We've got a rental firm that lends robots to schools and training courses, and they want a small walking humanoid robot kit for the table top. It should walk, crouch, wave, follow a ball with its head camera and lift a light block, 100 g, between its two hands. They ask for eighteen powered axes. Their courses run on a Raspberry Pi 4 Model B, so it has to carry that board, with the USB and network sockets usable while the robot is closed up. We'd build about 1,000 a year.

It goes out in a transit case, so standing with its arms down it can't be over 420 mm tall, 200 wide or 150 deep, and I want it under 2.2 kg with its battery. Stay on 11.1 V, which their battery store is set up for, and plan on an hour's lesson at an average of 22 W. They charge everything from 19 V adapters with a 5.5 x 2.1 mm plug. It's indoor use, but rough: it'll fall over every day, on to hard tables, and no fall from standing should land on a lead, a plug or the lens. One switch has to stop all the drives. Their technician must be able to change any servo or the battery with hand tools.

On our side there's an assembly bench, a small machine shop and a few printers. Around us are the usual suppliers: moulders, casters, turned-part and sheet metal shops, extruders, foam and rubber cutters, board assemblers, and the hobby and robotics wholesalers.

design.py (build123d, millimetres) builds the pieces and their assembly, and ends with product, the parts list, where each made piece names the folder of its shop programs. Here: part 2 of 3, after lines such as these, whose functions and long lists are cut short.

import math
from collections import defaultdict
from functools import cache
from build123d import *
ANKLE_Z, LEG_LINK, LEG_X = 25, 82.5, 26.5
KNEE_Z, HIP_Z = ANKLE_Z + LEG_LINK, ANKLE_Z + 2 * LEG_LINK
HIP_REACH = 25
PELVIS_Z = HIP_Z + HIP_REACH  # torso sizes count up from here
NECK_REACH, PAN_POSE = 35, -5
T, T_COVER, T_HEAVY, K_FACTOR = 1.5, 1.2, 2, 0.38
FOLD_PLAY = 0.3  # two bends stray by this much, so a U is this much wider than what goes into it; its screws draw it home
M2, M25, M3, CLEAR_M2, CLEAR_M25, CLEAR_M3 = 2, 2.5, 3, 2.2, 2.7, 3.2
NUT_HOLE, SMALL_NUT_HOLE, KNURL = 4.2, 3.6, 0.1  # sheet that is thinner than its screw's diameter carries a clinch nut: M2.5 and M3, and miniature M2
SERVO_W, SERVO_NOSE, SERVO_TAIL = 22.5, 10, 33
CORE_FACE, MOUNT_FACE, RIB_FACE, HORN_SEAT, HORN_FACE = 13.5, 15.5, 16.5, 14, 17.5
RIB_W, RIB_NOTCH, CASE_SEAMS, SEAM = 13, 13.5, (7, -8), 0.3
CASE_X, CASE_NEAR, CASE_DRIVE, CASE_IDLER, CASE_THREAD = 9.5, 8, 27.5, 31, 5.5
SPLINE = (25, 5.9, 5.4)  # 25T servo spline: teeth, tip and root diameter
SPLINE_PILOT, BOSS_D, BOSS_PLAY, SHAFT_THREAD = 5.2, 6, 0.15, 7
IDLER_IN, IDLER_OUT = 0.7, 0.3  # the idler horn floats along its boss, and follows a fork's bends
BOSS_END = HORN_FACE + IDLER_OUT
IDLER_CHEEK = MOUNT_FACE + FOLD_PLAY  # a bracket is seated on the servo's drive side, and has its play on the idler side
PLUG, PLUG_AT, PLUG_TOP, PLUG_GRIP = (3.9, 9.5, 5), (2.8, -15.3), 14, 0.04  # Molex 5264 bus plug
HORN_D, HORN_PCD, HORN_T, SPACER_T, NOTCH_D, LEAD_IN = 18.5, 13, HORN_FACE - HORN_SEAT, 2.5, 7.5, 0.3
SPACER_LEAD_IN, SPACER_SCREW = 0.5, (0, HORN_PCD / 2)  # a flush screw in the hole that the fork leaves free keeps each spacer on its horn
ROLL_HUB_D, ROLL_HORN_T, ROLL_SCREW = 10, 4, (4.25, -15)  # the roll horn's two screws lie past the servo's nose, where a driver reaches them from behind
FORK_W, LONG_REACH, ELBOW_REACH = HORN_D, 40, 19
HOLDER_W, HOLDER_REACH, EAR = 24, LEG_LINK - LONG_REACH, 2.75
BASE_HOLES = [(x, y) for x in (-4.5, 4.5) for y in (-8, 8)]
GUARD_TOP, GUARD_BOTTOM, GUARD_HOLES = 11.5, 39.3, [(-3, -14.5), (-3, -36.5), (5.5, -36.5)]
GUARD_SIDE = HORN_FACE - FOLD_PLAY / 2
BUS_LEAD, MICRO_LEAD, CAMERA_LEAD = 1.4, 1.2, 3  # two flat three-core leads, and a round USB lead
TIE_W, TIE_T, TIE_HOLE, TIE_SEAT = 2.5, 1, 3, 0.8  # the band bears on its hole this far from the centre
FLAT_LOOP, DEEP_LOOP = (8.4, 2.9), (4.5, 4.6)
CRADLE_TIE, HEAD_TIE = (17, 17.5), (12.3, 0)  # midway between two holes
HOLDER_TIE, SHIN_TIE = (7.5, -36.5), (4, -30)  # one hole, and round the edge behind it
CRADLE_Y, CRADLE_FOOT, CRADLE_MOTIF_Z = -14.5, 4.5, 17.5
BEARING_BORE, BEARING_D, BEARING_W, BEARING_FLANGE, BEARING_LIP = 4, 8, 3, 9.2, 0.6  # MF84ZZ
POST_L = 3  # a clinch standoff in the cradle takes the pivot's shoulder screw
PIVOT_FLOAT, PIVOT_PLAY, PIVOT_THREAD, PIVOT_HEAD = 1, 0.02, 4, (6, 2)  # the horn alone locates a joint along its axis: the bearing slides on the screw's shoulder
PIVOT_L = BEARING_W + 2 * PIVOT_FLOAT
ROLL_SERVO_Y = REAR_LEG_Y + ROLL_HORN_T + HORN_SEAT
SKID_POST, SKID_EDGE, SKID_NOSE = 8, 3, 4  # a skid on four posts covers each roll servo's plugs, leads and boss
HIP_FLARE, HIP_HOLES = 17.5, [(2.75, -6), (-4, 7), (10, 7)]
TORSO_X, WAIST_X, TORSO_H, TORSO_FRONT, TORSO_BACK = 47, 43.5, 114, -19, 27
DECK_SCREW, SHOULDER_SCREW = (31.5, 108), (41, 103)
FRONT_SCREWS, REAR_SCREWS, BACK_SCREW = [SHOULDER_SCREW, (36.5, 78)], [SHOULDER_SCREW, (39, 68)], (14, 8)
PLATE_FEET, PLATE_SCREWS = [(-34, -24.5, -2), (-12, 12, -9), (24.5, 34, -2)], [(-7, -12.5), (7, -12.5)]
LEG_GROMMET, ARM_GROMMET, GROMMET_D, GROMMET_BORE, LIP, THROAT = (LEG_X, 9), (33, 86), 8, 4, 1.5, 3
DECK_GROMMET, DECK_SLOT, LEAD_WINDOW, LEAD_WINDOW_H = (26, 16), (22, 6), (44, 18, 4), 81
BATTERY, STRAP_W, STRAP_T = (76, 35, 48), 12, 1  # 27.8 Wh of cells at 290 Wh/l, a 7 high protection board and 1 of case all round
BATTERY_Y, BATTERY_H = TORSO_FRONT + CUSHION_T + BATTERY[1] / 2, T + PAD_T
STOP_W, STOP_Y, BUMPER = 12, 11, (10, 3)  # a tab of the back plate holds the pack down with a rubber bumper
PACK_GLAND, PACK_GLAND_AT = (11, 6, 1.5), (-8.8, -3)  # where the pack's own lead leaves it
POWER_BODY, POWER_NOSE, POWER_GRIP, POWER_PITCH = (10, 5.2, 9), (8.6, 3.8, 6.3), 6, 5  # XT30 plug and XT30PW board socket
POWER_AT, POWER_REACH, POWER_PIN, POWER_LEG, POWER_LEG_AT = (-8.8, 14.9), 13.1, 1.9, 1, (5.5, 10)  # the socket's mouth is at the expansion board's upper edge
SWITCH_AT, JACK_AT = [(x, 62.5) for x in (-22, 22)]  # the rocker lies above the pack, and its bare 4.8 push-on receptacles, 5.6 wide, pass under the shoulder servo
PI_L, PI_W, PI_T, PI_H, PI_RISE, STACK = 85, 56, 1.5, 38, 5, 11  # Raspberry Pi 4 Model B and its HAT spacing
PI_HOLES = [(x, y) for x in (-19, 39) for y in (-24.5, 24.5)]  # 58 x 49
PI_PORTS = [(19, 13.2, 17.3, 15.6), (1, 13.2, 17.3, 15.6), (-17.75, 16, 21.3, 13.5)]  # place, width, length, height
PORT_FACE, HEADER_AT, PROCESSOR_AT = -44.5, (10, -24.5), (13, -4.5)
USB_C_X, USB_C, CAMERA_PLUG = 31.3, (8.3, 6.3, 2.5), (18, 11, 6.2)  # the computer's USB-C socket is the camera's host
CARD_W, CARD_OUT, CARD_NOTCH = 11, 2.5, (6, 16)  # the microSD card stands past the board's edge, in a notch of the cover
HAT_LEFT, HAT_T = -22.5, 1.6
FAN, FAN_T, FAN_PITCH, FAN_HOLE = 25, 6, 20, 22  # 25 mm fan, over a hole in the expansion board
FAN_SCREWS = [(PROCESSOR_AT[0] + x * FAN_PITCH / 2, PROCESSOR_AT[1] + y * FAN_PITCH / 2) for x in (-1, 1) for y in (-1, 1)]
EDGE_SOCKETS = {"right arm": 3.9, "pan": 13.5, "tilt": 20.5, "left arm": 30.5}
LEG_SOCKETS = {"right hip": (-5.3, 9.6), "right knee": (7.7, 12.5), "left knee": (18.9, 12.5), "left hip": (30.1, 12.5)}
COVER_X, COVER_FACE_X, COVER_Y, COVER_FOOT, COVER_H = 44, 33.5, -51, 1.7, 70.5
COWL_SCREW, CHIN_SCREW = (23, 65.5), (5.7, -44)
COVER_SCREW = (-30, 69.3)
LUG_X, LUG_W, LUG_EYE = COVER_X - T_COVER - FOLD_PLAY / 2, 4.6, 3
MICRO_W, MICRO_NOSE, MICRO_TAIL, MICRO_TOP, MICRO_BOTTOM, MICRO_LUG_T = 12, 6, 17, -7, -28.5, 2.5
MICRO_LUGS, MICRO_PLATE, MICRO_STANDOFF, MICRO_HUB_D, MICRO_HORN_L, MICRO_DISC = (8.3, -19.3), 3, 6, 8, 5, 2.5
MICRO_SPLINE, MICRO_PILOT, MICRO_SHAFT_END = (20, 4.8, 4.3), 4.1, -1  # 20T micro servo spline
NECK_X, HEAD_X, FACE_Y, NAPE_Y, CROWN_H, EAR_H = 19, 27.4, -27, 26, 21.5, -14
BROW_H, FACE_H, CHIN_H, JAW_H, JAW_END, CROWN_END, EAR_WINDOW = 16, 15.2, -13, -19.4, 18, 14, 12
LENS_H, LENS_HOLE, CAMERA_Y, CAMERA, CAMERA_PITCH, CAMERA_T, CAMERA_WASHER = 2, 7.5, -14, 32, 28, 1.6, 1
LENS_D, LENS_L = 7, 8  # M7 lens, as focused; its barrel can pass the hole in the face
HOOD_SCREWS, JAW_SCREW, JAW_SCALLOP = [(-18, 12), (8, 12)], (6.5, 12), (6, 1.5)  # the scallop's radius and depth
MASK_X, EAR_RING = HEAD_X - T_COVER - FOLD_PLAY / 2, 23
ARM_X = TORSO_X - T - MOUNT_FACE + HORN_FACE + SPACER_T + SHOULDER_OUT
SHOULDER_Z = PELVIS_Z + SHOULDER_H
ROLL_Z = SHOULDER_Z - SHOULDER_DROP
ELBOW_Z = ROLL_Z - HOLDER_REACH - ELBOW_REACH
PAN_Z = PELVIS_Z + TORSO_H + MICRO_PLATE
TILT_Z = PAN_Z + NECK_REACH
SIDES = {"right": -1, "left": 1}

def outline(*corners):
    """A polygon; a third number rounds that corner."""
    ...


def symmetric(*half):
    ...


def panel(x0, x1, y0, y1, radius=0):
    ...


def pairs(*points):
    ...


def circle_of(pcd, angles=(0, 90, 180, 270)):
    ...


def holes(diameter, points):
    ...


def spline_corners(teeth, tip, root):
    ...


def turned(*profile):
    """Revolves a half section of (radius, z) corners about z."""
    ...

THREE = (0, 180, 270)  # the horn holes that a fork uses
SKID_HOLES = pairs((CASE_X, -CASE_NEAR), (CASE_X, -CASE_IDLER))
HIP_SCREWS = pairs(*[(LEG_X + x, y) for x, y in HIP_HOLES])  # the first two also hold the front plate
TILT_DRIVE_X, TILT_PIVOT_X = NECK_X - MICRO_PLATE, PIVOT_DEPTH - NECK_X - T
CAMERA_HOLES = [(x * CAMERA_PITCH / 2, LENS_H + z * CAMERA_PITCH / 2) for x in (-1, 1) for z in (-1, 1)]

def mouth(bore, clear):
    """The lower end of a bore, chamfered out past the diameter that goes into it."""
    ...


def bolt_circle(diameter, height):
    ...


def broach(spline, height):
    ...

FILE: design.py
def make_micro_horn():
    r, hub, c, neck = HORN_D / 2, MICRO_HUB_D / 2, LEAD_IN, MICRO_HORN_L - MICRO_DISC
    with BuildPart() as part:
        turned((hub - c, 0), (hub, c), (hub, neck), (r - c, neck), (r, neck + c), (r, MICRO_HORN_L), (MICRO_PILOT / 2, MICRO_HORN_L), *mouth(MICRO_PILOT, MICRO_SPLINE[1]))
        broach(MICRO_SPLINE, MICRO_HORN_L)
        bolt_circle(M2, MICRO_HORN_L)
    return part.part


# ---------------------------------------------------------------- bought pieces

def block(x0, x1, y0, y1, z0, z1, mode=Mode.ADD, radius=0):
    extrude(Plane.XY.offset(z0) * panel(x0, x1, y0, y1, radius), z1 - z0, dir=(0, 0, 1), mode=mode)


def rod(diameter, z0, z1, at=(0, 0), mode=Mode.ADD):
    with Locations((*at, (z0 + z1) / 2)):
        Cylinder(diameter / 2, abs(z1 - z0), mode=mode)


CASE_HOLES = [(x, y, s) for s, row in ((1, CASE_DRIVE), (-1, CASE_IDLER)) for x, y in pairs((CASE_X, -CASE_NEAR), (CASE_X, -row))]


def make_servo_case():
    x, rib = SERVO_W / 2, RIB_W / 2
    plan = symmetric((x, -SERVO_TAIL, 1), (x, SERVO_NOSE - 2.5, 1), (x - 2.5, SERVO_NOSE, 1))
    with BuildPart() as part:
        with BuildSketch():
            add(plan)
        extrude(amount=CORE_FACE, both=True)
        with BuildSketch():
            add(panel(-x, x, -SERVO_TAIL, -5.5, 1))
        extrude(amount=MOUNT_FACE, both=True)
        with BuildSketch(*[Plane.XY.offset(z) for z in CASE_SEAMS]):  # seams between the case's three parts
            add(plan)
            add(offset(plan, -SEAM, mode=Mode.PRIVATE), mode=Mode.SUBTRACT)
        extrude(amount=SEAM / 2, both=True, mode=Mode.SUBTRACT)
        block(-rib, rib, 0.5 - SERVO_TAIL, -10, MOUNT_FACE, RIB_FACE)
        extrude(Plane.YZ * outline((-SERVO_TAIL, -MOUNT_FACE), (-SERVO_TAIL, -RIB_FACE), (-22.5, -RIB_FACE), (-20.5, -MOUNT_FACE)), rib, both=True)
        for s in (-1, 1):
            rod(HORN_D + 1.5, s * (CORE_FACE - 0.5), s * HORN_FACE, mode=Mode.SUBTRACT)
        rod(8, 0.5 - CORE_FACE, IDLER_IN - HORN_SEAT)
        rod(BOSS_D - BOSS_PLAY, -CORE_FACE, -BOSS_END)
        rod(M3, SHAFT_THREAD - BOSS_END, -BOSS_END, mode=Mode.SUBTRACT)
        rod(8.06, 6, CORE_FACE, mode=Mode.SUBTRACT)
        for hx, hy, s in CASE_HOLES:
            rod(M2, s * (MOUNT_FACE - CASE_THREAD), s * MOUNT_FACE, (hx, hy), Mode.SUBTRACT)
        block(-rib, rib, -20.5, -9, -MOUNT_FACE, -PLUG_TOP, Mode.SUBTRACT)
        for socket in pairs(PLUG_AT):
            extrude(Pos(*socket, -PLUG_TOP) * plug_section(PLUG), PLUG[2], dir=(0, 0, 1), mode=Mode.SUBTRACT)
    return part.part


def plug_section(size, grip=0):
    x, y = (size[0] + grip) / 2, size[1] / 2
    return outline((-x, -y), (x, -y), (x, y - 1), (x - 1, y), (-x, y))  # the cut corner keys it


def plug(size):
    with BuildPart() as part:
        extrude(plug_section(size, PLUG_GRIP), size[2], dir=(0, 0, 1))
    return part.part


def make_servo_output():
    top = HORN_FACE - 0.1
    with BuildPart() as part:
        rod(8, 6, HORN_SEAT)
        extrude(Plane.XY.offset(HORN_SEAT) * outline(*spline_corners(SPLINE[0], SPLINE[1] - 0.04, SPLINE[2] - 0.04)), top - HORN_SEAT, dir=(0, 0, 1))
        rod(M3, top - SHAFT_THREAD, top, mode=Mode.SUBTRACT)
    return part.part


MICRO_LUG_Z = -MICRO_PLATE - MICRO_STANDOFF


def make_micro_case():
    x = MICRO_W / 2
    with BuildPart() as part:
        block(-x, x, -MICRO_TAIL, MICRO_NOSE, MICRO_BOTTOM, MICRO_TOP, radius=0.8)
        block(-x, x, MICRO_LUGS[1] - 2.4, MICRO_LUGS[0] + 2.4, MICRO_LUG_Z - MICRO_LUG_T, MICRO_LUG_Z, radius=1.5)
        rod(MICRO_W - 0.5, MICRO_TOP, -MICRO_HORN_L - 0.4)
        rod(5.5, MICRO_TOP, -MICRO_HORN_L - 0.4, (0, -6))
        rod(6.66, -10, 0, mode=Mode.SUBTRACT)
        for y in MICRO_LUGS:
            rod(CLEAR_M2, MICRO_LUG_Z - MICRO_LUG_T, MICRO_LUG_Z, (0, y), Mode.SUBTRACT)
    return part.part


def make_micro_output():
    teeth, tip, root = MICRO_SPLINE
    with BuildPart() as part:
        rod(6.6, -10, -MICRO_HORN_L)
        extrude(Plane.XY.offset(-MICRO_HORN_L) * outline(*spline_corners(teeth, tip - 0.04, root - 0.04)), MICRO_HORN_L + MICRO_SHAFT_END, dir=(0, 0, 1))
        rod(M2, MICRO_SHAFT_END - 5, 0, mode=Mode.SUBTRACT)
    return part.part


USB_C_Z = PI_T + 1.6


def make_computer():
    x, y = PI_L / 2, PI_W / 2
    with BuildPart() as part:
        with BuildSketch():
            RectangleRounded(PI_L, PI_W, 3)
            holes(CLEAR_M25, PI_HOLES)
        extrude(amount=PI_T)
        block(HEADER_AT[0] - 25.4, HEADER_AT[0] + 25.4, HEADER_AT[1] - 2.5, HEADER_AT[1] + 2.5, PI_T, PI_T + 2.35)
        block(5.5, 20.5, -12, 3, PI_T, PI_T + 2.4)  # processor
        block(-8, 2, -12, 3, PI_T, PI_T + 1)  # memory
        block(25, 36, -20, -8, PI_T, PI_T + 1.6)  # radio
        for middle, width, height in ((USB_C_X, 9, 3.2), (16.5, 7, 3), (3, 7, 3), (-11.5, 6, 6)):  # power, video and audio sockets
            block(middle - width / 2, middle + width / 2, y - 7, y, PI_T, PI_T + height)
        block(USB_C_X - USB_C[0] / 2, USB_C_X + USB_C[0] / 2, y - USB_C[1], y, USB_C_Z - USB_C[2] / 2, USB_C_Z + USB_C[2] / 2, Mode.SUBTRACT)
        block(-5.5, -2.5, 5.5, y - 0.5, PI_T, PI_T + 5.5)  # ribbon socket
        block(x - 13, x - 1.5, -6, 6, -1.4, 0)  # card socket
        block(x - 1.5, x + CARD_OUT, -CARD_W / 2, CARD_W / 2, -1.2, -0.2)  # memory card
        block(HEADER_AT[0] - 24.5, HEADER_AT[0] + 24.5, HEADER_AT[1] - 1.6, HEADER_AT[1] + 1.6, -2, 0)  # clipped leads
        for place, width, _, _ in PI_PORTS:
            block(12 - x, 15 - x, place - width / 3, place + width / 3, -2, 0)
    return part.part


def port_shell(width, length, height, springs=()):
    """A socket's shell on the computer: mouth at x = 0, body toward +x. springs: place, tip and root of each tab that is lanced from the top of a USB stack."""
    with BuildPart() as part:
        block(0, length, -width / 2, width / 2, 0, height)
        for z0, z1 in ((1.4, 6.6), (9.9, 15.1)) if springs else ((2.5, 11),):
            block(0, 9, -6.1, 6.1, z0, z1, Mode.SUBTRACT)
            if springs:
                block(0.8, 9, -5.5, 5.5, z1 - 2.4, z1 - 0.6)
        for y, tip, root in springs:
            inner = tip + math.copysign(1, root - tip)
            slit = outline((root, y - 1.6), (tip, y - 0.9), (tip, y + 0.9), (root, y + 1.6), (root, y + 1.1), (inner, y + 0.5), (inner, y - 0.5), (root, y - 1.1))
            extrude(Plane.XY.offset(height) * slit, 0.6, dir=(0, 0, -1), mode=Mode.SUBTRACT)
    return part.part


def make_usb_stack():
    return port_shell(*PI_PORTS[0][1:], [(-2.9, 2.5, 6.5), (2.9, 2.5, 6.5)])


def make_usb3_stack():
    return port_shell(*PI_PORTS[1][1:], [(-3.3, 2.5, 8), (0, 8, 3.5), (3.3, 2.5, 8)])


def make_network_socket():
    return port_shell(*PI_PORTS[2][1:])


def make_heat_sink():
    with BuildPart() as part:
        block(-7, 7, -7, 7, 0, 1.2)
        for k in range(-2, 3):
            block(3.25 * k - 0.5, 3.25 * k + 0.5, -7, 7, 1.2, 5)
    return part.part


def make_camera():
    with BuildPart() as part:
        with BuildSketch():
            RectangleRounded(CAMERA, CAMERA, 1.5)
            holes(CLEAR_M2, [(x, z - LENS_H) for x, z in CAMERA_HOLES])
        extrude(amount=CAMERA_T)
        top = CAMERA_T + LENS_L
        block(-4.5, 4.5, -4.5, 4.5, CAMERA_T, top - 3, radius=1)
        turned((0, top - 3), (LENS_D / 2, top - 3), (LENS_D / 2, top - 0.5), (2, top - 0.1), (0, top))
        block(-3.5, 3.5, 8.4, 11.6, -4.2, 0)  # four-pin USB socket
    return part.part


def make_camera_plug():
    """An angled USB-C plug: its shell points to -y, and its lead leaves toward -x."""
    (width, depth, thick), (length, height, body) = USB_C, CAMERA_PLUG
    with BuildPart() as part:
        block(-(width + PLUG_GRIP) / 2, (width + PLUG_GRIP) / 2, -depth, 0.6, -thick / 2, thick / 2)
        block(6 - length, 6, 0.6, 0.6 + height, -body / 2, body / 2, radius=2)
    return part.part


def make_fan():
    """It blows toward z = 0."""
    with BuildPart() as part:
        with BuildSketch():
            RectangleRounded(FAN, FAN, 2.5)
            holes(FAN - 1.5, [(0, 0)])
            with GridLocations(FAN_PITCH, FAN_PITCH, 2, 2):
                Circle(2.8 / 2, mode=Mode.SUBTRACT)
        extrude(amount=FAN_T)
        rod(11, 0, FAN_T - 0.5)
        for turn in (0, 90):  # struts
            extrude(Rot(Z=turn) * panel(0.5 - FAN / 2, FAN / 2 - 0.5, -0.6, 0.6), 0.8, dir=(0, 0, 1))
        with PolarLocations(8, 7), Locations((0, 0, 3.3)):  # flat blades
            Box(6, 5, 0.6, rotation=(40, 0, 0))
    return part.part


def make_battery():
    with BuildPart() as part:
        Box(*BATTERY, align=(Align.CENTER, Align.CENTER, Align.MIN))
        fillet(part.edges().filter_by(Axis.Z), 2)
        with BuildSketch(Plane.XY.offset(BATTERY[2])), Locations(PACK_GLAND_AT):
            SlotOverall(*PACK_GLAND[:2])
        extrude(amount=PACK_GLAND[2])
    return part.part


def power_mouth():
    return Plane((0, POWER_REACH, POWER_BODY[1] / 2), x_dir=(-1, 0, 0), z_dir=(0, 1, 0))


def make_power_socket():
    """It lies on z = 0 with its two pins on the x axis, and opens toward +y."""
    (width, height, length), tip = POWER_BODY, -HAT_T - 1
    with BuildPart() as part:
        block(-width / 2, width / 2, POWER_REACH - length, POWER_REACH, 0, height)
        extrude(power_mouth() * plug_section(POWER_NOSE), POWER_NOSE[2], dir=(0, -1, 0), mode=Mode.SUBTRACT)
        for x, y in pairs((POWER_PITCH / 2, 0)):
            block(x - 1, x + 1, -1, POWER_REACH - length, height / 2 - 1, height / 2 + 1)
            rod(POWER_PIN - 0.2, tip, height / 2, (x, y))
        for x, y in pairs(POWER_LEG_AT):
            block(x - 0.7, x + 0.7, y - 1, y + 1, 0, 1.5)
            rod(POWER_LEG - 0.2, tip, 0, (x, y))
    return part.part


def make_power_plug():
    """As it sits in the socket."""
    with BuildPart() as part:
        extrude(power_mouth() * plug_section(POWER_NOSE, PLUG_GRIP), POWER_NOSE[2], dir=(0, -1, 0))
        block(-POWER_BODY[0] / 2, POWER_BODY[0] / 2, POWER_REACH, POWER_REACH + POWER_GRIP, 0, POWER_BODY[1])
    return part.part


def make_pull_tab():
    with BuildPart() as part:
        extrude(outline((-25, 0), (-5, 0), (15, 7), (15, 7.4), (-5, 0.4), (-25, 0.4)), 10, dir=(0, 0, 1))
    return part.part


def make_bumper():
    with BuildPart() as part:
        turned((0, 0), (BUMPER[0] / 2, 0), (BUMPER[0] / 2 - 0.8, -BUMPER[1]), (0, -BUMPER[1]))
    return part.part


def cable_tie(loop, *head):
    """The band runs round its loop, which stands on z = 0 and which the leads pass along y. head: from and to along x, and along z."""
    x, height = loop[0] / 2, loop[1]
    with BuildPart() as part:
        with BuildSketch(Plane.XZ):
            add(panel(-x - TIE_T, x + TIE_T, -TIE_T, height + TIE_T, TIE_T))
            add(panel(-x, x, 0, height), mode=Mode.SUBTRACT)
        extrude(amount=TIE_W / 2, both=True)
        block(*head[:2], -2.2, 2.2, *head[2:], radius=0.5)
    return part.part


def make_flat_tie():
    x = FLAT_LOOP[0] / 2
    return cable_tie(FLAT_LOOP, x - 3.5, x + 0.5, -3.5, 0)


def make_deep_tie():
    x, top = DEEP_LOOP[0] / 2, DEEP_LOOP[1] + TIE_T
    return cable_tie(DEEP_LOOP, x, x + 4, top - 3.5, top)


def make_grommet():
    bore, groove, lip = GROMMET_BORE / 2, GROMMET_D / 2, GROMMET_D / 2 + LIP
    with BuildPart() as part:
        turned((bore, -LIP), (lip, -LIP, 1), (lip, 0), (groove, 0), (groove, T), (lip, T), (lip, T + LIP, 1), (bore, T + LIP))
    return part.part


def lining(hole, bore):
    """A rubber lining with a lip on each side of the sheet; hole and bore: length, width and corner radius."""
    length, width, radius = hole
    with BuildPart() as part:
        with BuildSketch():
            RectangleRounded(*hole) if radius else SlotOverall(length, width)
        extrude(amount=T)
        with BuildSketch(Plane.XY.offset(-1), Plane.XY.offset(T)):
            RectangleRounded(length + 2 * LIP, width + 2 * LIP, radius + LIP) if radius else SlotOverall(length + 2 * LIP, width + 2 * LIP)
        extrude(amount=1)
        with BuildSketch():
            RectangleRounded(*bore)
        extrude(amount=2 * T, both=True, mode=Mode.SUBTRACT)
    return part.part


def make_deck_grommet():
    with BuildPart() as part:
        add(lining((*DECK_SLOT, 0), (17, 1.3, 0.5)))
        rod(CAMERA_LEAD, -2 * T, 2 * T, mode=Mode.SUBTRACT)  # the slit opens round the camera's lead
    return part.part


def make_window_edging():
    length, width, radius = LEAD_WINDOW
    return lining(LEAD_WINDOW, (length - 2, width - 2, radius - 1))


def make_battery_strap():
    x, front, rear = BATTERY[0] / 2, TORSO_FRONT - T, BATTERY_Y + BATTERY[1] / 2
    with BuildPart() as part:
        with BuildSketch():
            add(symmetric((x + STRAP_T, front - STRAP_T, 1.4), (x + STRAP_T, rear + STRAP_T, 2 + STRAP_T)))
            add(symmetric((x, front, 0.4), (x, rear, 2)), mode=Mode.SUBTRACT)
        extrude(amount=STRAP_W / 2, both=True)
    return part.part


def make_main_switch():
    with BuildPart() as part:
        block(-9.5, 9.5, -6.35, 6.35, -11, 0)
        block(-10.5, 10.5, -7.5, 7.5, 0, 2)
        extrude(Plane.XZ * outline((-7.8, 2), (7.8, 2), (8.3, 3), (-8.3, 5)), 5, both=True)
        for x in (-3.5, 3.5):
            block(x - 0.4, x + 0.4, -2.4, 2.4, -17.1, -11)
    return part.part


def make_charge_socket():
    with BuildPart() as part:
        turned((0, -13), (3.25, -13), (3.25, -8), (4, -8), (4, 0), (5, 0), (5, 2), (2.8, 2), (2.8, -7), (1, -7), (1, 0), (0, 0))
    return part.part


def hex_standoff(length):
    with BuildPart() as part:
        with BuildSketch():
            RegularPolygon(2.25, 6, major_radius=False)
            holes(M25, [(0, 0)])
        extrude(amount=length)
    return part.part


def make_skid_post():
    with BuildPart() as part:
        with BuildSketch():
            RegularPolygon(2, 6, major_radius=False, rotation=30)
        extrude(amount=SKID_POST)
        rod(M2, -4, 0)
        rod(M2, SKID_POST - 5, SKID_POST, mode=Mode.SUBTRACT)
    return part.part


def sleeve(bore, outside, length):
    with BuildPart() as part:
        turned((bore / 2, 0), (outside / 2, 0), (outside / 2, length), (bore / 2, length))
    return part.part


def clinch_nut(d, hole=NUT_HOLE, shank=0.9, body=6.3, height=1.5):
    with BuildPart() as part:
        turned((d / 2, -shank), (hole / 2, -shank), (hole / 2, 0), (body / 2, 0), (body / 2, height), (d / 2, height))
    return part.part


def make_servo_standoff():
    barrel, knurl, root = SMALL_NUT_HOLE / 2, (SMALL_NUT_HOLE + KNURL) / 2, MICRO_STANDOFF - T
    with BuildPart() as part:
        turned((M2 / 2, 0), (barrel, 0), (barrel, root), (knurl, root), (knurl, MICRO_STANDOFF), (M2 / 2, MICRO_STANDOFF))
    return part.part


def nut(d, flats, height):
    with BuildPart() as part:
        with BuildSketch():
            RegularPolygon(flats / 2, 6, major_radius=False)
            holes(d, [(0, 0)])
        extrude(amount=height)
    return part.part


def make_bearing_outer():
    r, flange = BEARING_D / 2, BEARING_FLANGE / 2
    with BuildPart() as part:
        turned((3.5, 0), (r, 0), (r, BEARING_W - BEARING_LIP), (flange, BEARING_W - BEARING_LIP), (flange, BEARING_W), (3.5, BEARING_W),
               (3.5, BEARING_W - 0.2), (2.55, BEARING_W - 0.2), (2.55, 0.2), (3.5, 0.2))
    return part.part


def cross_recess(d, top):
    for turn in (0, 90):
        extrude(Rot(Z=turn) * (Plane.XZ * outline((-0.5 * d, top + 0.1), (0.5 * d, top + 0.1), (0.1 * d, top - 0.45 * d), (-0.1 * d, top - 0.45 * d))), 0.11 * d, both=True, mode=Mode.SUBTRACT)


PAN_HEADS = {M2: (4, 1.6), M25: (5, 2.1), M3: (5.6, 2.4)}  # ISO 7045


def screw(d, length, flange=0):
    """A cross-recessed pan head screw; with a flange, a washer-head one."""
    (head, height), r, c = PAN_HEADS[d], d / 2, 0.12 * d
    collar = [(flange / 2, 0), (flange / 2, 0.5), (head / 2, 0.5)] if flange else [(head / 2, 0)]
    with BuildPart() as part:
        with BuildSketch(Plane.XZ):
            with BuildLine():
                Polyline((0.3 * head, height), (0, height), (0, -length), (r - c, -length), (r, c - length), (r, 0), *collar, (head / 2, 0.45 * height))
                RadiusArc((head / 2, 0.45 * height), (0.3 * head, height), -height)
            make_face()
        revolve(axis=Axis.Z)
        cross_recess(d, height)
    return part.part


def make_pivot_screw():
    """A shoulder screw; its shoulder stands on z = 0."""
    (head, height), r, shoulder = PIVOT_HEAD, M3 / 2, (BEARING_BORE - PIVOT_PLAY) / 2
    top = PIVOT_L + height
    with BuildPart() as part:
        turned((0, -PIVOT_THREAD), (r - LEAD_IN, -PIVOT_THREAD), (r, LEAD_IN - PIVOT_THREAD), (r, 0), (shoulder - 0.1, 0), (shoulder, 0.1), (shoulder, PIVOT_L),
               (head / 2, PIVOT_L), (head / 2, top, 0.8), (0, top))
        cross_recess(M3, top)
    return part.part


def sunk_screw(d, length, head, key=0):
    """A countersunk screw: cross-recessed, or with a socket for that hexagon key."""
    r, c = d / 2, 0.1 * d
    with BuildPart() as part:
        turned((0, 0), (0, -length), (r - c, -length), (r, c - length), (r, (d - head) / 2), (head / 2, 0))
        if key:
            with BuildSketch():
                RegularPolygon(key / 2, 6, major_radius=False)
            extrude(amount=-0.55 * d, mode=Mode.SUBTRACT)
        else:
            cross_recess(d, 0)
    return part.part


# ---------------------------------------------------------------- assembly

PLACES, BODIES, JOINS, JOINTS, DRIVES, CABLES = defaultdict(list), defaultdict(list, torso=[]), [], [], [], []
X, Y, Z = Vector(1, 0, 0), Vector(0, 1, 0), Vector(0, 0, 1)
FLIP = Rot(Y=180)


def frame(origin, z, y):
    return Plane(Vector(origin), x_dir=y.cross(z), z_dir=z).location


def point(place, *local):
    return (place * Pos(*local)).position


def heading(place, local):
    return point(place, *local) - place.position


def listed(vector):
    return [round(v, 4) for v in vector]


def new(piece, place, body):
    PLACES[piece].append(place)
    BODIES[body].append(name := f"{piece}-{len(PLACES[piece])}")
    return name


def step(names, way=None, travel=20):
    names = [names] if isinstance(names, str) else names
    return {"put": names} if way is None else {"put": names, "from": listed(way), "travel": travel}


def fit(piece, place, body, points=((0, 0),), z=0, travel=15):
    """Copies that go in down the z axis of place."""
    return step([new(piece, place * Pos(x, y, z), body) for x, y in points], heading(place, Z), travel)


def aside(name, steps, way=None, travel=60):
    return [{"group": name, "steps": steps}, step("@" + name, way, travel)]


def axis(name, on, moves, at, direction, span, unit, peak=1.7, speed=300, after=None):
    """after: where other joints stand while this one goes through its range."""
    JOINTS.append({"name": name, "type": "hinge", "on": on, "moves": moves, "at": listed(at), "axis": listed(direction), "range": list(span), **({"after": after} if after else {})})
    DRIVES.append({"joint": name, "by": unit, "rated": round(peak / 3, 2), "peak": peak, "speed": speed, "brake": False})


def servo(place, case_body, output_body, clock=0):
    return [new("Servo case", place, case_body), new("Servo output", place * Rot(Z=clock), output_body)]


def with_nuts(piece, place, body, *seats):
    """A sheet piece with its clinch nuts pressed in; seats: (nut, face of the sheet that it stands on, points). Returns the steps, and the piece's name."""
    sheet = new(piece, place, body)
    nuts = [fit(nut, face, body, points, travel=3) for nut, face, points in seats]
    JOINS.extend([name, sheet, "press"] for put in nuts for name in put["put"])  # clinched: the sheet flows into an undercut on the nut
    return [step(sheet), *nuts], sheet


def lined(piece, place, sheet, points=((0, 0),)):
    """Grommets, squeezed into the holes of a sheet whose far face is place."""
    put = fit(piece, place, "torso", points, travel=5)
    JOINS.extend([name, sheet, "snap"] for name in put["put"])  # the rubber lip springs out behind the sheet
    return put


def plug_seats(place, toward=None):
    """Both sockets of a body servo, or the one that lies further toward that way."""
    seats = [place * Pos(x, y, -PLUG_TOP) for x, y in pairs(PLUG_AT)]
    return seats if toward is None else [max(seats, key=lambda seat: seat.position.dot(toward))]


def plugs(place, unit, body, toward=None):
    put = [new("Bus plug", seat, body) for seat in plug_seats(place, toward)]
    JOINS.extend([name, unit[0], "press"] for name in put)  # a plug is held by its sprung contacts and a friction lock
    return step(put, heading(place, -Z), 12)


def case_screws(place, body, rows, sides=(-1, 1)):
    """rows: for the drive face, then for the idler face."""
    return [fit("Screw M2x6", face, body, [(s * k * CASE_X, -row) for row in face_rows for s in sides], inside + T)
            for face, k, inside, face_rows in zip((place, place * FLIP), (1, -1), (MOUNT_FACE, IDLER_CHEEK), rows) if face_rows]


def horns(place, case_body, output_body, clock=0, idler=True):
    turned_to = place * Rot(Z=clock)
    steps = [fit("Drive horn", turned_to, output_body, z=HORN_SEAT), fit("Centre screw", place, output_body, z=HORN_FACE)]
    if idler:
        steps += [fit("Idler horn", turned_to * FLIP, output_body, z=HORN_SEAT), fit("Centre screw", place * FLIP, case_body, z=BOSS_END)]
    return steps


def fork_screws(place, body, t=T, spaced=False):
    """place: the joint, with the fork's base toward -y."""
    piece, z = ("Screw M2.5x8", HORN_FACE + SPACER_T + t) if spaced else ("Screw M2.5x5", HORN_FACE + t)
    return [fit(piece, face, body, circle_of(HORN_PCD, THREE), z) for face in (place, place * FLIP)]


def tied(piece, place, body, sheet):
    """A tie round the leads, through the holes of a sheet."""
    JOINS.append([name := new(piece, place, body), sheet, "tie"])
    return {"put": [name], "in_place": "tied"}


def back_to_back(fork, place, reach, body):
    """A fork on the base of the bracket that is already there, screwed from inside that bracket."""
    base = place * frame((0, -reach - T, 0), -Y, Z)
    return [step(new(fork, place, body), heading(place, Y)), fit("Sunk screw M2x4", base, body, BASE_HOLES, travel=HOLDER_REACH + 10)]

def pivot_post(place, cradle, body):
    """The clinch standoff of a pivot; place: the cradle's outer face."""
    post = fit("Pivot standoff", place * Pos(Z=-T), body)
    JOINS.append([post["put"][0], cradle, "press"])
    return step(post["put"], heading(place, -Z), 5)


def pivot_bearing(place, fork, fork_body, cradle_body):
    """The flanged bearing is pressed into the bare fork, with an anvil behind the leg."""
    seat = place * Pos(Z=POST_L - T + PIVOT_FLOAT)
    rings = [new("Bearing outer ring", seat, fork_body), new("Bearing inner ring", seat, cradle_body)]
    JOINS.append([rings[0], fork, "press"])
    return step(rings, heading(place, Z))


def pivot_screw(place, cradle_body):
    return fit("Pivot screw", place, cradle_body, z=POST_L - T)


def skid(place, body):
    """It goes on a servo's idler face once the leads are plugged in."""
    face = place * FLIP * Pos(Z=MOUNT_FACE)
    return [fit("Skid post", face, body, SKID_HOLES), fit("Skid", face, body, z=SKID_POST), fit("Sunk screw M2x4", face, body, SKID_HOLES, SKID_POST + T_COVER)]


def crossed_block(name, place, drive, fork, fork_body, pitch_body, last, *fork_nuts):
    """A hip or an ankle on its roll fork; drive: the side of the pitch servo's output; last: the servo that ends its chain.
    The block is built whole and lowered into the fork, where three screws hold it that stay within reach."""
    pitch, roll = place * frame((0, 0, 0), X * drive, -Z), place * frame((0, ROLL_SERVO_Y, 0), -Y, -Z)
    kind, horn, face = "A" if drive > 0 else "B", roll * Rot(Z=180) * Pos(Z=HORN_SEAT), place * frame((0, CRADLE_Y - T, 0), -Y, Z)
    fork_steps, fork = with_nuts(fork, place, fork_body, ("Clinch nut M3", horn * Pos(Z=ROLL_HORN_T + T_HEAVY), pairs(ROLL_SCREW)), *fork_nuts)
    roll_unit, pitch_unit = servo(roll, name, fork_body, 180), servo(pitch, name, pitch_body)
    front, rear = new(f"Front cradle {kind}", place, name), new(f"Rear cradle {kind}", place, name)
    both_rows = [(CASE_NEAR, CASE_DRIVE), (CASE_NEAR, CASE_IDLER)]
    spaced = pitch, pitch * FLIP
    roll_steps = [step(roll_unit), plugs(roll, roll_unit, name, heading(pitch, -Z) if last == "roll" else None), step(rear, -Y), *case_screws(roll, name, [both_rows[0], ()]),
                  fit("Roll horn", horn, fork_body), fit("Centre screw", horn, fork_body, z=ROLL_HORN_T)]
    block_steps = [
        step(pitch_unit), plugs(pitch, pitch_unit, name, Y if last == "pitch" else None),
        *aside(f"{name} cradle", [step(front), pivot_post(face, front, name)], -Y, 20), *case_screws(pitch, name, both_rows, [drive]),
        *aside(f"{name} roll drive", roll_steps, Y, 30), *case_screws(pitch, name, both_rows, [-drive]),
        *horns(pitch, name, pitch_body),
        *[fit("Horn spacer", side, pitch_body, z=HORN_FACE) for side in spaced],
        *[fit("Spacer screw", side, pitch_body, [SPACER_SCREW], HORN_FACE + SPACER_T) for side in spaced],
        tied("Flat tie", place * frame((-drive * IDLER_CHEEK, *CRADLE_TIE), -X * drive, Y * drive), name, rear), *skid(roll, name)]
    steps = [*fork_steps, pivot_bearing(face, fork, fork_body, name), *aside(f"{name} block", block_steps, heading(place, Z), 50),
             fit("Sunk screw M3x8", horn * FLIP, fork_body, pairs(ROLL_SCREW), travel=40), pivot_screw(face, name)]
    return steps, pitch, roll, pitch_unit, roll_unit


def held_servo(place, body, output_body, fork, fork_place, reach, clock=0):
    """A servo in its holder, with a fork on the holder's base."""
    holder, unit = new("Servo holder", place, body), servo(place, body, output_body, clock)
    return unit, holder, [step(holder), *back_to_back(fork, fork_place, reach, body), step(unit, heading(place, Y), 30), plugs(place, unit, body),
                          *case_screws(place, body, [(CASE_DRIVE,), (CASE_IDLER,)]), *horns(place, body, output_body, clock)]


SERVO_AT = {}
THIGH_TIE_AT = Vector(LEG_X + IDLER_CHEEK, HOLDER_TIE[0] + TIE_SEAT + FLAT_LOOP[0] / 2, KNEE_Z - HOLDER_TIE[1])  # on the left leg
SHIN_TIE_AT = Vector(LEG_X + HORN_FACE + T, SHIN_TIE[0] + TIE_SEAT + DEEP_LOOP[0] / 2, KNEE_Z + SHIN_TIE[1])


def on_side(s, spot):
    return Vector(s * spot.X, spot.Y, spot.Z)


def leg(side, s):
    hip, thigh, shin, ankle, foot = (f"{side} {link}" for link in ("hip", "thigh", "shin", "ankle", "foot"))
    other = "left" if s < 0 else "right"
    hip_at, knee_at, ankle_at = (Vector(s * LEG_X, 0, z) for z in (HIP_Z, KNEE_Z, ANKLE_Z))
    hip_nuts = ("Clinch nut M2.5", Pos(hip_at) * FLIP * Pos(Z=T_HEAVY - HIP_REACH), [(-s * x, y) for x, y in HIP_HOLES])
    hip_steps, hip_pitch, hip_roll, hip_pitch_unit, hip_roll_unit = crossed_block(hip, Pos(hip_at) * FLIP, s, f"{side.title()} hip fork", "torso", thigh, "pitch", hip_nuts)
    ankle_steps, ankle_pitch, ankle_roll, ankle_pitch_unit, ankle_roll_unit = crossed_block(ankle, Pos(ankle_at), -s, f"{side.title()} foot", foot, shin, "roll")
    knee, shank = frame(knee_at, -X * s, -Z), frame(knee_at, X, Z)
    knee_unit, holder, thigh_steps = held_servo(knee, thigh, shin, "Long fork", hip_pitch, LONG_REACH)
    guard_sides = [(face, [(k * x, y) for x, y in GUARD_HOLES]) for face, k in ((shank, 1), (shank * FLIP, -1))]
    guard, _ = with_nuts("Shin guard", shank, shin, *[("Clinch nut M2", face * Pos(Z=T - GUARD_SIDE), points) for face, points in guard_sides])
    knee_fork = new("Knee fork", shank, shin)
    shin_steps = [step(knee_fork), *back_to_back("Long fork", ankle_pitch, LONG_REACH, shin), *aside(f"{side} guard", guard, -Y, 25),
                  *[fit("Screw M2x5", face, shin, points, HORN_FACE + T) for face, points in guard_sides]]
    axis(f"{side} hip roll", "torso", hip, hip_at, -Y * s, (-10, 45), hip_roll_unit, after={f"{side} shoulder roll": 60, f"{other} hip roll": 15})
    # Past 20 degrees back, a long fork's base would meet the roll servo
    axis(f"{side} hip pitch", hip, thigh, hip_at, -X, (-20, 100), hip_pitch_unit)
    axis(f"{side} knee", thigh, shin, knee_at, X, (0, 120), knee_unit, after={f"{side} hip pitch": 60, f"{side} ankle pitch": 60})
    axis(f"{side} ankle pitch", shin, ankle, ankle_at, -X, (-20, 100), ankle_pitch_unit)
    axis(f"{side} ankle roll", ankle, foot, ankle_at, -Y * s, (-30, 30), ankle_roll_unit)
    SERVO_AT[side].update(hip_roll=hip_roll, hip_pitch=hip_pitch, knee=knee, ankle_pitch=ankle_pitch, ankle_roll=ankle_roll)
    return [*ankle_steps, *aside(shin, shin_steps, Z), *fork_screws(ankle_pitch, shin, T_HEAVY, True), *aside(thigh, thigh_steps, Z, 30), *fork_screws(shank, shin),
            *aside(hip, hip_steps, Z), *fork_screws(hip_pitch, thigh, T_HEAVY, True),
            tied("Flat tie", frame(on_side(s, THIGH_TIE_AT), X * s, Z * s), thigh, holder), tied("Deep tie", frame(on_side(s, SHIN_TIE_AT), -X * s, -Z * s), shin, knee_fork)]


def shoulder(side, s):
    body, at = f"{side} shoulder", Vector(s * (TORSO_X - T - MOUNT_FACE), 0, SHOULDER_Z)
    place = frame(at, X * s, Z)
    unit = servo(place, "torso", body, 45)
    axis(f"{side} shoulder pitch", "torso", body, at, -X, (-120, 120), unit)
    SERVO_AT[side].update(shoulder_pitch=place)
    bracket = frame((s * ARM_X, 0, ROLL_Z), Y * s, X * s)
    plate_steps, plate = with_nuts(f"{side.title()} shoulder plate", TORSO, "torso", ("Clinch nut M2", INSIDE_FRONT, [(-s * x, z) for x, z in FRONT_SCREWS]),
                                   ("Clinch nut M2", INSIDE_BACK, [(s * x, z) for x, z in REAR_SCREWS]))
    plate_steps.append(lined("Grommet", INSIDE_BACK * Pos(Z=-T), plate, [(s * ARM_GROMMET[0], ARM_GROMMET[1])]))
    return [step(unit), plugs(place, unit, "torso"), *aside(f"{side} shoulder plate", plate_steps, X * s, 35),
            *case_screws(place, "torso", [(CASE_NEAR, CASE_DRIVE), ()]), *horns(place, "torso", body, 45, idler=False),
            fit("Shoulder spacer", place * Rot(Z=45), body, z=HORN_FACE), step(new("Shoulder bracket", bracket, body), X * s),
            fit("Screw M2.5x8", place * Rot(Z=45), body, circle_of(HORN_PCD), HORN_FACE + SPACER_T + T, 45)]


def arm(side, s):
    bracket, upper, forearm = f"{side} shoulder", f"{side} upper arm", f"{side} forearm"
    roll_at, elbow_at = Vector(s * ARM_X, 0, ROLL_Z), Vector(s * ARM_X, 0, ELBOW_Z)
    roll, elbow, elbow_fork = frame(roll_at, -Y, Z), frame(elbow_at, -Y, Z), frame(elbow_at, -Y, -Z)
    roll_unit, _, steps = held_servo(roll, upper, bracket, "Elbow fork", elbow_fork, ELBOW_REACH, clock=45)
    elbow_unit = servo(elbow, forearm, upper)
    forearm_steps = [step(elbow_unit), plugs(elbow, elbow_unit, forearm, X * s), step(new(f"{side.title()} hand", elbow, forearm), -Z),
                     *case_screws(elbow, forearm, [(CASE_DRIVE,), (CASE_IDLER,)]), *horns(elbow, forearm, upper)]
    axis(f"{side} shoulder roll", bracket, upper, roll_at, -Y * s, (0, 170), roll_unit)
    axis(f"{side} elbow", upper, forearm, elbow_at, -Y * s, (-90, 90), elbow_unit, after={f"{side} shoulder pitch": 90})
    SERVO_AT[side].update(shoulder_roll=roll, elbow=elbow)
    slant = (X * s - Z).normalized()
    return [*aside(f"{side} arm", [*steps, *aside(forearm, forearm_steps, -Z, 25), *fork_screws(elbow_fork, upper, T_HEAVY)], slant, 40), *fork_screws(frame(roll_at, -Y, slant), bracket)]


def micro_drive(place, sheet, case_body, output_body, clock, way_in):
    """A micro servo on two clinch standoffs behind a sheet, and its horn in front of it."""
    lugs, output = [(0, y) for y in MICRO_LUGS], place * Rot(Z=clock)
    unit = [new("Micro servo case", place, case_body), new("Micro servo output", output, output_body)]
    standoffs = fit("Servo standoff", place, case_body, lugs, MICRO_LUG_Z, 8)
    JOINS.extend([name, sheet, "press"] for name in standoffs["put"])
    return unit, [standoffs, {"put": unit, "path": [listed(v) for v in way_in]},
                  fit("Screw M2x6", place * FLIP, case_body, lugs, MICRO_LUG_T - MICRO_LUG_Z, 8), fit("Micro horn", output, output_body, z=-MICRO_HORN_L)]


TORSO = Pos(Z=PELVIS_Z)
HEAD = Pos(Z=TILT_Z) * Rot(Z=PAN_POSE)
PAN, TILT = frame((0, 0, PAN_Z), Z, -Y), HEAD * frame((NECK_X, 0, 0), X, -Y)
TILT_PIVOT = HEAD * frame((TILT_PIVOT_X, 0, 0), -X, Z)
HEAD_TIE_AT = HEAD * frame((TILT_PIVOT_X, *HEAD_TIE), X, (Z - Y).normalized())
COMPUTER = TORSO * frame((0, TORSO_FRONT - PI_RISE, PI_H), -Y, Z)
HAT = COMPUTER * Pos(Z=PI_T + STACK)
USB_C_AT = COMPUTER * Pos(USB_C_X, PI_W / 2, USB_C_Z)
BACK = TORSO * frame((0, TORSO_BACK + T, 0), Y, Z)
INSIDE_FRONT, INSIDE_BACK = TORSO * frame((0, TORSO_FRONT + T, 0), Y, Z), TORSO * frame((0, TORSO_BACK - T, 0), -Y, Z)
PACK = TORSO * Pos(0, BATTERY_Y, BATTERY_H)
POWER_INLET = HAT * Pos(*POWER_AT, HAT_T)


def both_sides(place, x, points):
    """Faces that look outward at x to the left and right, each with the points (y, z); with x negative they look inward."""
    return [(place * frame((s * x, 0, 0), X * s, Z), [(s * y, z) for y, z in points]) for s in (-1, 1)]


def side_screws(place, x, body, points):
    return [fit("Screw M2x4", face, body, spots) for face, spots in both_sides(place, x, points)]


def side_nuts(place, x, points):
    return [("Clinch nut M2", *seat) for seat in both_sides(place, -x, points)]


def head():
    camera = HEAD * frame((0, CAMERA_Y, 0), -Y, Z)
    cradle_steps, cradle = with_nuts("Tilt cradle", HEAD, "head", ("Clinch nut M2", camera * FLIP * Pos(Z=T), CAMERA_HOLES),
                                     ("Clinch nut M2", HEAD * Pos(Z=JAW_H + T_COVER + T), pairs(JAW_SCREW)))
    mask, _ = with_nuts("Face mask", HEAD, "head", *side_nuts(HEAD, MASK_X - T_COVER, HOOD_SCREWS))
    unit, drive = micro_drive(TILT, cradle, "head", "neck", 0, [heading(HEAD, -X * 4), Z * 30])
    axis("head tilt", "neck", "head", HEAD.position, heading(HEAD, X), (-45, 45), unit, 0.15, 500)
    return [*cradle_steps, pivot_post(TILT_PIVOT, cradle, "head"), *drive, fit("Camera washer", camera, "head", CAMERA_HOLES), fit("Camera", camera, "head", [(0, LENS_H)], CAMERA_WASHER),
            fit("Screw M2x6", camera, "head", CAMERA_HOLES, CAMERA_WASHER + CAMERA_T), tied("Deep tie", HEAD_TIE_AT, "head", cradle),
            *aside("face", mask, heading(HEAD, -Y), 50), fit("Screw M2x4", HEAD * FLIP, "head", pairs(JAW_SCREW), -JAW_H)]


def whole_robot():
    """Every screw that goes into metal is set with thread locker."""
    for side in SIDES:
        SERVO_AT[side] = {}
    order = [*aside("right leg", leg("right", -1)), *aside("left leg", leg("left", 1), X)]

    # Frame
    face = TORSO * frame((0, TORSO_FRONT - T, 0), -Y, Z)
    pelvis_steps, pelvis = with_nuts("Pelvis", TORSO, "torso", ("Clinch nut M2", INSIDE_BACK, pairs(BACK_SCREW)))
    front_steps, front = with_nuts("Front plate", TORSO, "torso", ("Clinch nut M2", TORSO * Pos(Z=2 * T), PLATE_SCREWS), *side_nuts(TORSO, LUG_X - T, [COVER_SCREW]))
    # Four screws from behind, each locked by a standoff, are the studs that take the computer
    front_steps += [fit("Sunk screw M2.5x12", COMPUTER * FLIP, "torso", [(-x, y) for x, y in PI_HOLES], PI_RISE),
                    fit("Board standoff", COMPUTER, "torso", PI_HOLES, T - PI_RISE), lined("Window edging", face * Pos(0, LEAD_WINDOW_H, -T), front)]
    order += [*aside("frame", [*pelvis_steps, lined("Grommet", INSIDE_BACK * Pos(Z=-T), pelvis, pairs(LEG_GROMMET)), *aside("front plate", front_steps, Z),
                               fit("Sunk screw M2x5", TORSO * FLIP, "torso", PLATE_SCREWS)], Z),
              fit("Screw M2.5x5", TORSO, "torso", HIP_SCREWS[2:], T, 60), fit("Screw M2.5x8", TORSO, "torso", HIP_SCREWS[:2], 2 * T)]
    for side, s in SIDES.items():
        order += aside(f"{side} shoulder", shoulder(side, s), X * s)
    deck_steps, deck = with_nuts("Deck", TORSO, "torso", *[("Clinch nut M2", inside, pairs(DECK_SCREW)) for inside in (INSIDE_FRONT, INSIDE_BACK)])
    deck_steps.append(lined("Deck grommet", TORSO * Pos(Z=TORSO_H - T), deck, pairs(DECK_GROMMET)))
    pan_unit, pan_drive = micro_drive(PAN, deck, "torso", "neck", 45 + PAN_POSE, [-Z * 30])
    axis("head pan", "torso", "neck", PAN.position, Z, (-90 - PAN_POSE, 90 - PAN_POSE), pan_unit, 0.15, 500)
    order += [fit("Screw M2x5", face, "torso", pairs(*FRONT_SCREWS)), *aside("deck", [*deck_steps, *pan_drive], Z, 40), fit("Screw M2x5", face, "torso", pairs(DECK_SCREW))]

    # Battery and back; the pack's plug hangs through the window of the front plate until all else is done
    pad = new("Battery pad", TORSO * Pos(Z=T), "torso")
    cushions = [new("Battery cushion", TORSO * frame((0, TORSO_FRONT, BATTERY_H + BATTERY[2] * k / 8), Y, Z), "torso") for k in (3, 6)]  # clear of the computer's screws
    battery, strap = new("Battery", PACK, "torso"), new("Battery strap", TORSO * Pos(Z=BATTERY_H + BATTERY[2] / 2), "torso")
    pull = new("Pull tab", PACK * Pos(0, BATTERY[1] / 2, (BATTERY[2] + STRAP_W) / 2 + 1), "torso")
    back, bumper = new("Back plate", TORSO, "torso"), new("Bumper", TORSO * Pos(0, STOP_Y, BATTERY_H + BATTERY[2] + BUMPER[1]), "torso")
    switch, jack = (BACK * Pos(-x, z) for x, z in (SWITCH_AT, JACK_AT))
    back_steps = [step(back), step(bumper, -Z, 5), fit("Main switch", switch, "torso", travel=25), fit("Charge socket", jack, "torso"), fit("Socket nut", jack * FLIP, "torso", z=T)]
    JOINS.extend([[pad, pelvis, "glue"], *[[name, front, "glue"] for name in cushions], [pull, battery, "glue"], [bumper, back, "glue"], ["Main switch-1", back, "snap"]])
    JOINS.extend([[strap, battery, "tie"], [strap, front, "tie"]])  # the strap closes by hook and loop
    order += [{"put": [pad], "path": [[0, 0, 15], [0, 45, 0]]}, {"put": cushions, "path": [[0, 15, 0], [0, 0, 7], [0, 35, 0]]},
              {"group": "pack", "steps": [step(battery), step(pull, Y)]}, {"put": ["@pack"], "path": [[0, 0, 8], [0, 55, 0]]},
              {"put": [strap], "in_place": "threaded"},
              *aside("back", back_steps, Y, 30), fit("Screw M2x5", BACK, "torso", pairs(DECK_SCREW, BACK_SCREW, *REAR_SCREWS))]

    # Computer and expansion board
    board = [new("Computer", COMPUTER, "torso")]
    board += [new(piece, COMPUTER * Pos(PORT_FACE, port[0], PI_T), "torso") for piece, port in zip(("USB stack", "USB3 stack", "Network socket"), PI_PORTS)]
    sink = fit("Heat sink", COMPUTER, "torso", [PROCESSOR_AT], PI_T + 2.4)
    camera_plug = new("Camera plug", USB_C_AT, "torso")
    JOINS.append([camera_plug, board[0], "press"])  # held by its sprung latches
    expansion, inlet = new("Expansion board", HAT, "torso"), new("Power socket", POWER_INLET, "torso")
    hat = [step(expansion), step(inlet, -Y, 10), fit("Fan", HAT, "torso", [PROCESSOR_AT], HAT_T), fit("Screw M2.5x10", HAT, "torso", FAN_SCREWS, HAT_T + FAN_T),
           fit("Nut M2.5", HAT * FLIP, "torso", [(-x, y) for x, y in FAN_SCREWS])]
    JOINS.extend([[sink["put"][0], board[0], "glue"], *[[port, board[0], "solder"] for port in board[1:]], [inlet, expansion, "solder"]])
    order += [step(board, -Y, 30), sink, fit("Stack standoff", COMPUTER, "torso", PI_HOLES, PI_T), step(camera_plug, Z, 10), *aside("expansion board", hat, -Y, 20),
              fit("Screw M2.5x5", HAT, "torso", PI_HOLES, HAT_T)]

    # Neck, head and arms
    fork = new("Neck fork", HEAD, "neck")
    order += [*aside("neck", [step(fork), pivot_bearing(TILT_PIVOT, fork, "neck", "head")], Z, 20), fit("Screw M2x6", PAN, "neck", z=T, travel=50),
              fit("Sunk screw M2x4", HEAD, "neck", circle_of(HORN_PCD, (45, 135, 225, 315)), T - NECK_REACH, 50), *aside("head", head(), Z, 40),
              fit("Micro centre screw", TILT, "neck"), fit("Screw M2x4", TILT, "neck", circle_of(HORN_PCD), T), pivot_screw(TILT_PIVOT, "head"),
              step(new("Hood", HEAD, "head"), Z, 45), *side_screws(HEAD, HEAD_X, "head", HOOD_SCREWS)]
    for side, s in SIDES.items():
        order += arm(side, s)

    # The pack is plugged in last, and the chest closes over its plug; in service the chest comes off first
    power_plug = new("Power plug", POWER_INLET, "torso")
    JOINS.append([power_plug, inlet, "press"])  # held by its sprung contacts
    cover, _ = with_nuts("Chest cover", TORSO, "torso", ("Clinch nut M2", TORSO * Pos(Z=T + T_COVER), pairs(CHIN_SCREW)))
    cowl, _ = with_nuts("Cowl", TORSO, "torso", ("Clinch nut M2.5", TORSO * frame((0, COVER_Y + 2 * T_COVER, 0), Y, Z), pairs(COWL_SCREW)))
    chest = [*cover, *aside("cowl", cowl, Z, 20), fit("Screw M2.5x4", TORSO * frame((0, COVER_Y, 0), -Y, Z), "torso", pairs(COWL_SCREW))]
    return [*order, step(power_plug, Z, 10), *aside("chest", chest, -Y, 40),
            *side_screws(TORSO, COVER_X, "torso", [COVER_SCREW]), fit("Screw M2x4", TORSO * FLIP, "torso", pairs(CHIN_SCREW))]


# ---------------------------------------------------------------- leads

BEND = 4.5  # the usual bend of a bus lead


def lead(d, finish, *stations):
    """stations: (body, point, way); where the way is None the lead curves evenly through the point."""
    spots = [spot for _, spot, _ in stations]
    even = lambda k: ((spots[k] - spots[k - 1]).normalized() + (spots[k + 1] - spots[k]).normalized()).normalized()
    CABLES.append({"d": d, "finish": finish, "through": [[body, listed(spot), listed(even(k) if way is None else way)] for k, (body, spot, way) in enumerate(stations)]})


def via(body, *spots, s=1):
    return [(body, Vector(s * x, y, z), None) for x, y, z in spots]


def out_of(end, *turns, radius=BEND):
    """A lead leaves an end (body, point, way), and makes a quarter turn to each of the ways that follow."""
    stations = [end]
    for turn in turns:
        body, spot, way = stations[-1]
        stations.append((body, spot + (way + turn) * radius, turn))
    return stations


def into(end, *turns, radius=BEND):
    return [(body, spot, -way) for body, spot, way in reversed(out_of(end, *turns, radius=radius))]


def straight(body, middle, way, length=TIE_W, before=(), after=()):
    """A lead's way through a tie or a grommet, with its quarter turns on either side, counted outward."""
    return [*into((body, middle - way * length / 2, -way), *before), *out_of((body, middle + way * length / 2, way), *after)]


def through_grommet(s, x, h, before):
    return straight("torso", point(TORSO, s * x, TORSO_BACK - T / 2, h), Y, T + 2 * LIP, [before])


def socket(body, place, toward):
    return body, plug_seats(place, toward)[0].position, heading(place, -Z)


def leg_socket(name):
    return out_of(("torso", point(HAT, *LEG_SOCKETS[name], HAT_T + 6.5), -Y), Z, radius=3 * BUS_LEAD)


def edge_socket(name):
    return "torso", point(HAT, EDGE_SOCKETS[name], PI_W / 2, HAT_T + 2.5), Z


def bus(*stations):
    lead(BUS_LEAD, "black rubber", *stations)


# From each socket of the expansion board, through the window of the front plate
TO_WINDOW = {"right hip": [(-10.5, -47, 277), (-16.5, -40.5, 289), (-17.5, -30, 296)], "right knee": [(4.5, -45, 281), (-1, -39.5, 292), (-10, -28.5, 300.5)],
             "left knee": [(19, -46.5, 278), (17, -38.5, 293.5), (15.5, -27.5, 298.5)], "left hip": [(28.5, -47, 279.5), (24, -41, 291), (19, -30, 296)],
             "right arm": [(2.5, -37.5, 290), (-3, -28.5, 298)], "left arm": [(28, -39, 288.5), (19, -32.5, 299), (14, -26.5, 300.5)]}


def leg_leads(side, s):
    at, out = SERVO_AT[side], X * s
    hip, thigh, shin, ankle = (f"{side} {link}" for link in ("hip", "thigh", "shin", "ankle"))
    on = lambda body, *spots: via(body, *spots, s=s)
    feed = lambda name: [*leg_socket(name), *via("torso", *TO_WINDOW[name])]
    grommet = lambda k: through_grommet(s, LEG_GROMMET[0], LEG_GROMMET[1] + k * BUS_LEAD / 2, out)
    flank = LEG_X + IDLER_CHEEK + T + BUS_LEAD / 2
    cradle_tie = lambda body, z, way, **turns: straight(body, Vector(s * flank, CRADLE_TIE[0], z), way, **turns)
    near, far = (CRADLE_TIE[1] + k * FLAT_LOOP[0] / 4 for k in (-1, 1))
    thigh_tie = lambda layer, way, **turns: straight(thigh, on_side(s, THIGH_TIE_AT + Vector((layer + 0.5) * BUS_LEAD, FLAT_LOOP[0] / 4, 0)), way, **turns)
    shin_tie = straight(shin, on_side(s, SHIN_TIE_AT - X * (2 * T + (FOLD_PLAY + BUS_LEAD) / 2)), -Z, after=[Y])
    round_the_back = (flank - LEG_X - PLUG_AT[0]) / 2

    # Both feeds run round the end of the battery, which comes out past them. From tie to tie, a loop is long enough for its joint's whole range
    bus(*feed(f"{side} hip"), *on("torso", (19, -19.5, 293), (22, -14.5, 287.5), (32, -10, 277.5), (40, 5, 271)),
        ("torso", Vector(s * 38, 21, 254), (0.44 * Y - Z).normalized()), *on("torso", (38, 22.2, 246), (40, 22.5, 225.5)), *grommet(-1),
        *on("torso", (25, 43, 223)), *on(hip, (22, 57, 214), (21.5, 59.5, 199), (22, 58.5, 187)), *into(socket(hip, at["hip_roll"], -out), Z, radius=5))
    bus(*out_of(socket(hip, at["hip_roll"], out), out, -Y, radius=round_the_back), *cradle_tie(hip, HIP_Z - near, -Y), *into(socket(hip, at["hip_pitch"], Y), Y))
    bus(*feed(f"{side} knee"), *on("torso", (16, -19.5, 295), (22, -14.5, 283.5), (29, -8.5, 278), (39, 8, 273)),
        ("torso", Vector(s * 39.5, 20.5, 257), (0.36 * Y - Z).normalized()), *on("torso", (39.5, 21, 249), (39.5, 21, 233.5)), *grommet(1),
        *on("torso", (30.5, 40.5, 224)), *on(hip, (41.5, 47.5, 204.5), (46.5, 41.5, 183), (46.5, 28, 173)), *cradle_tie(hip, HIP_Z - far, -Y, after=[-Z, Y]),
        *on(hip, (44.5, 34, 163), (44.5, 42, 156), (44.5, 34, 149)), *thigh_tie(1, -Z, before=[Y]),
        *on(thigh, (45.5, 13, 137.5)), *into(socket(thigh, at["knee"], -Y), (Y + 2 * Z).normalized()))

    # The ankle's lead first goes up the thigh, away from the knee fork, and comes down between that fork's legs
    bus(*out_of(socket(thigh, at["knee"], Y), (Y + 2 * Z).normalized()), *on(thigh, (43.5, 12.5, 135.5)), *thigh_tie(0, Z, after=[(2 * Y - out).normalized(), -Z]),
        *on(thigh, (36.5, 21.5, 129)), *on(shin, (33.5, 22.5, 93.5), (39, 15, 87)),
        *shin_tie, *on(ankle, (43, 40, 72), (44, 55, 58), (44, 40, 44.5)), *cradle_tie(ankle, ANKLE_Z + far, -Y),
        *into(socket(ankle, at["ankle_pitch"], -Y), (Y + Z).normalized()))
    bus(*out_of(socket(ankle, at["ankle_pitch"], Y), Y), *cradle_tie(ankle, ANKLE_Z + near, Y), *into(socket(ankle, at["ankle_roll"], out), out, -Y, radius=round_the_back))


def arm_leads(side, s):
    at, out = SERVO_AT[side], X * s
    bracket, upper, forearm = (f"{side} {link}" for link in ("shoulder", "upper arm", "forearm"))
    on = lambda body, *spots: via(body, *spots, s=s)
    bus(edge_socket(f"{side} arm"), *via("torso", *TO_WINDOW[f"{side} arm"]), *on("torso", (11, -17, 299)), *into(socket("torso", at["shoulder_pitch"], -Y), -Y))
    bus(*out_of(socket("torso", at["shoulder_pitch"], Y), Y), *on("torso", (17, 16, 300)), *through_grommet(s, *ARM_GROMMET, -out),
        *on("torso", (36, 44, 304), (48, 56, 310)), *on(bracket, (62, 52, 313), (67, 39, 311)), *on(upper, (69, 26, 301)), *into(socket(upper, at["shoulder_roll"], -out), Z, radius=9))
    bus(*out_of(socket(upper, at["shoulder_roll"], out), -Z, radius=7), *on(upper, (76, 31, 264), (75, 42, 252)), *on(forearm, (76, 33, 239)), *into(socket(forearm, at["elbow"], out), Z, radius=9))
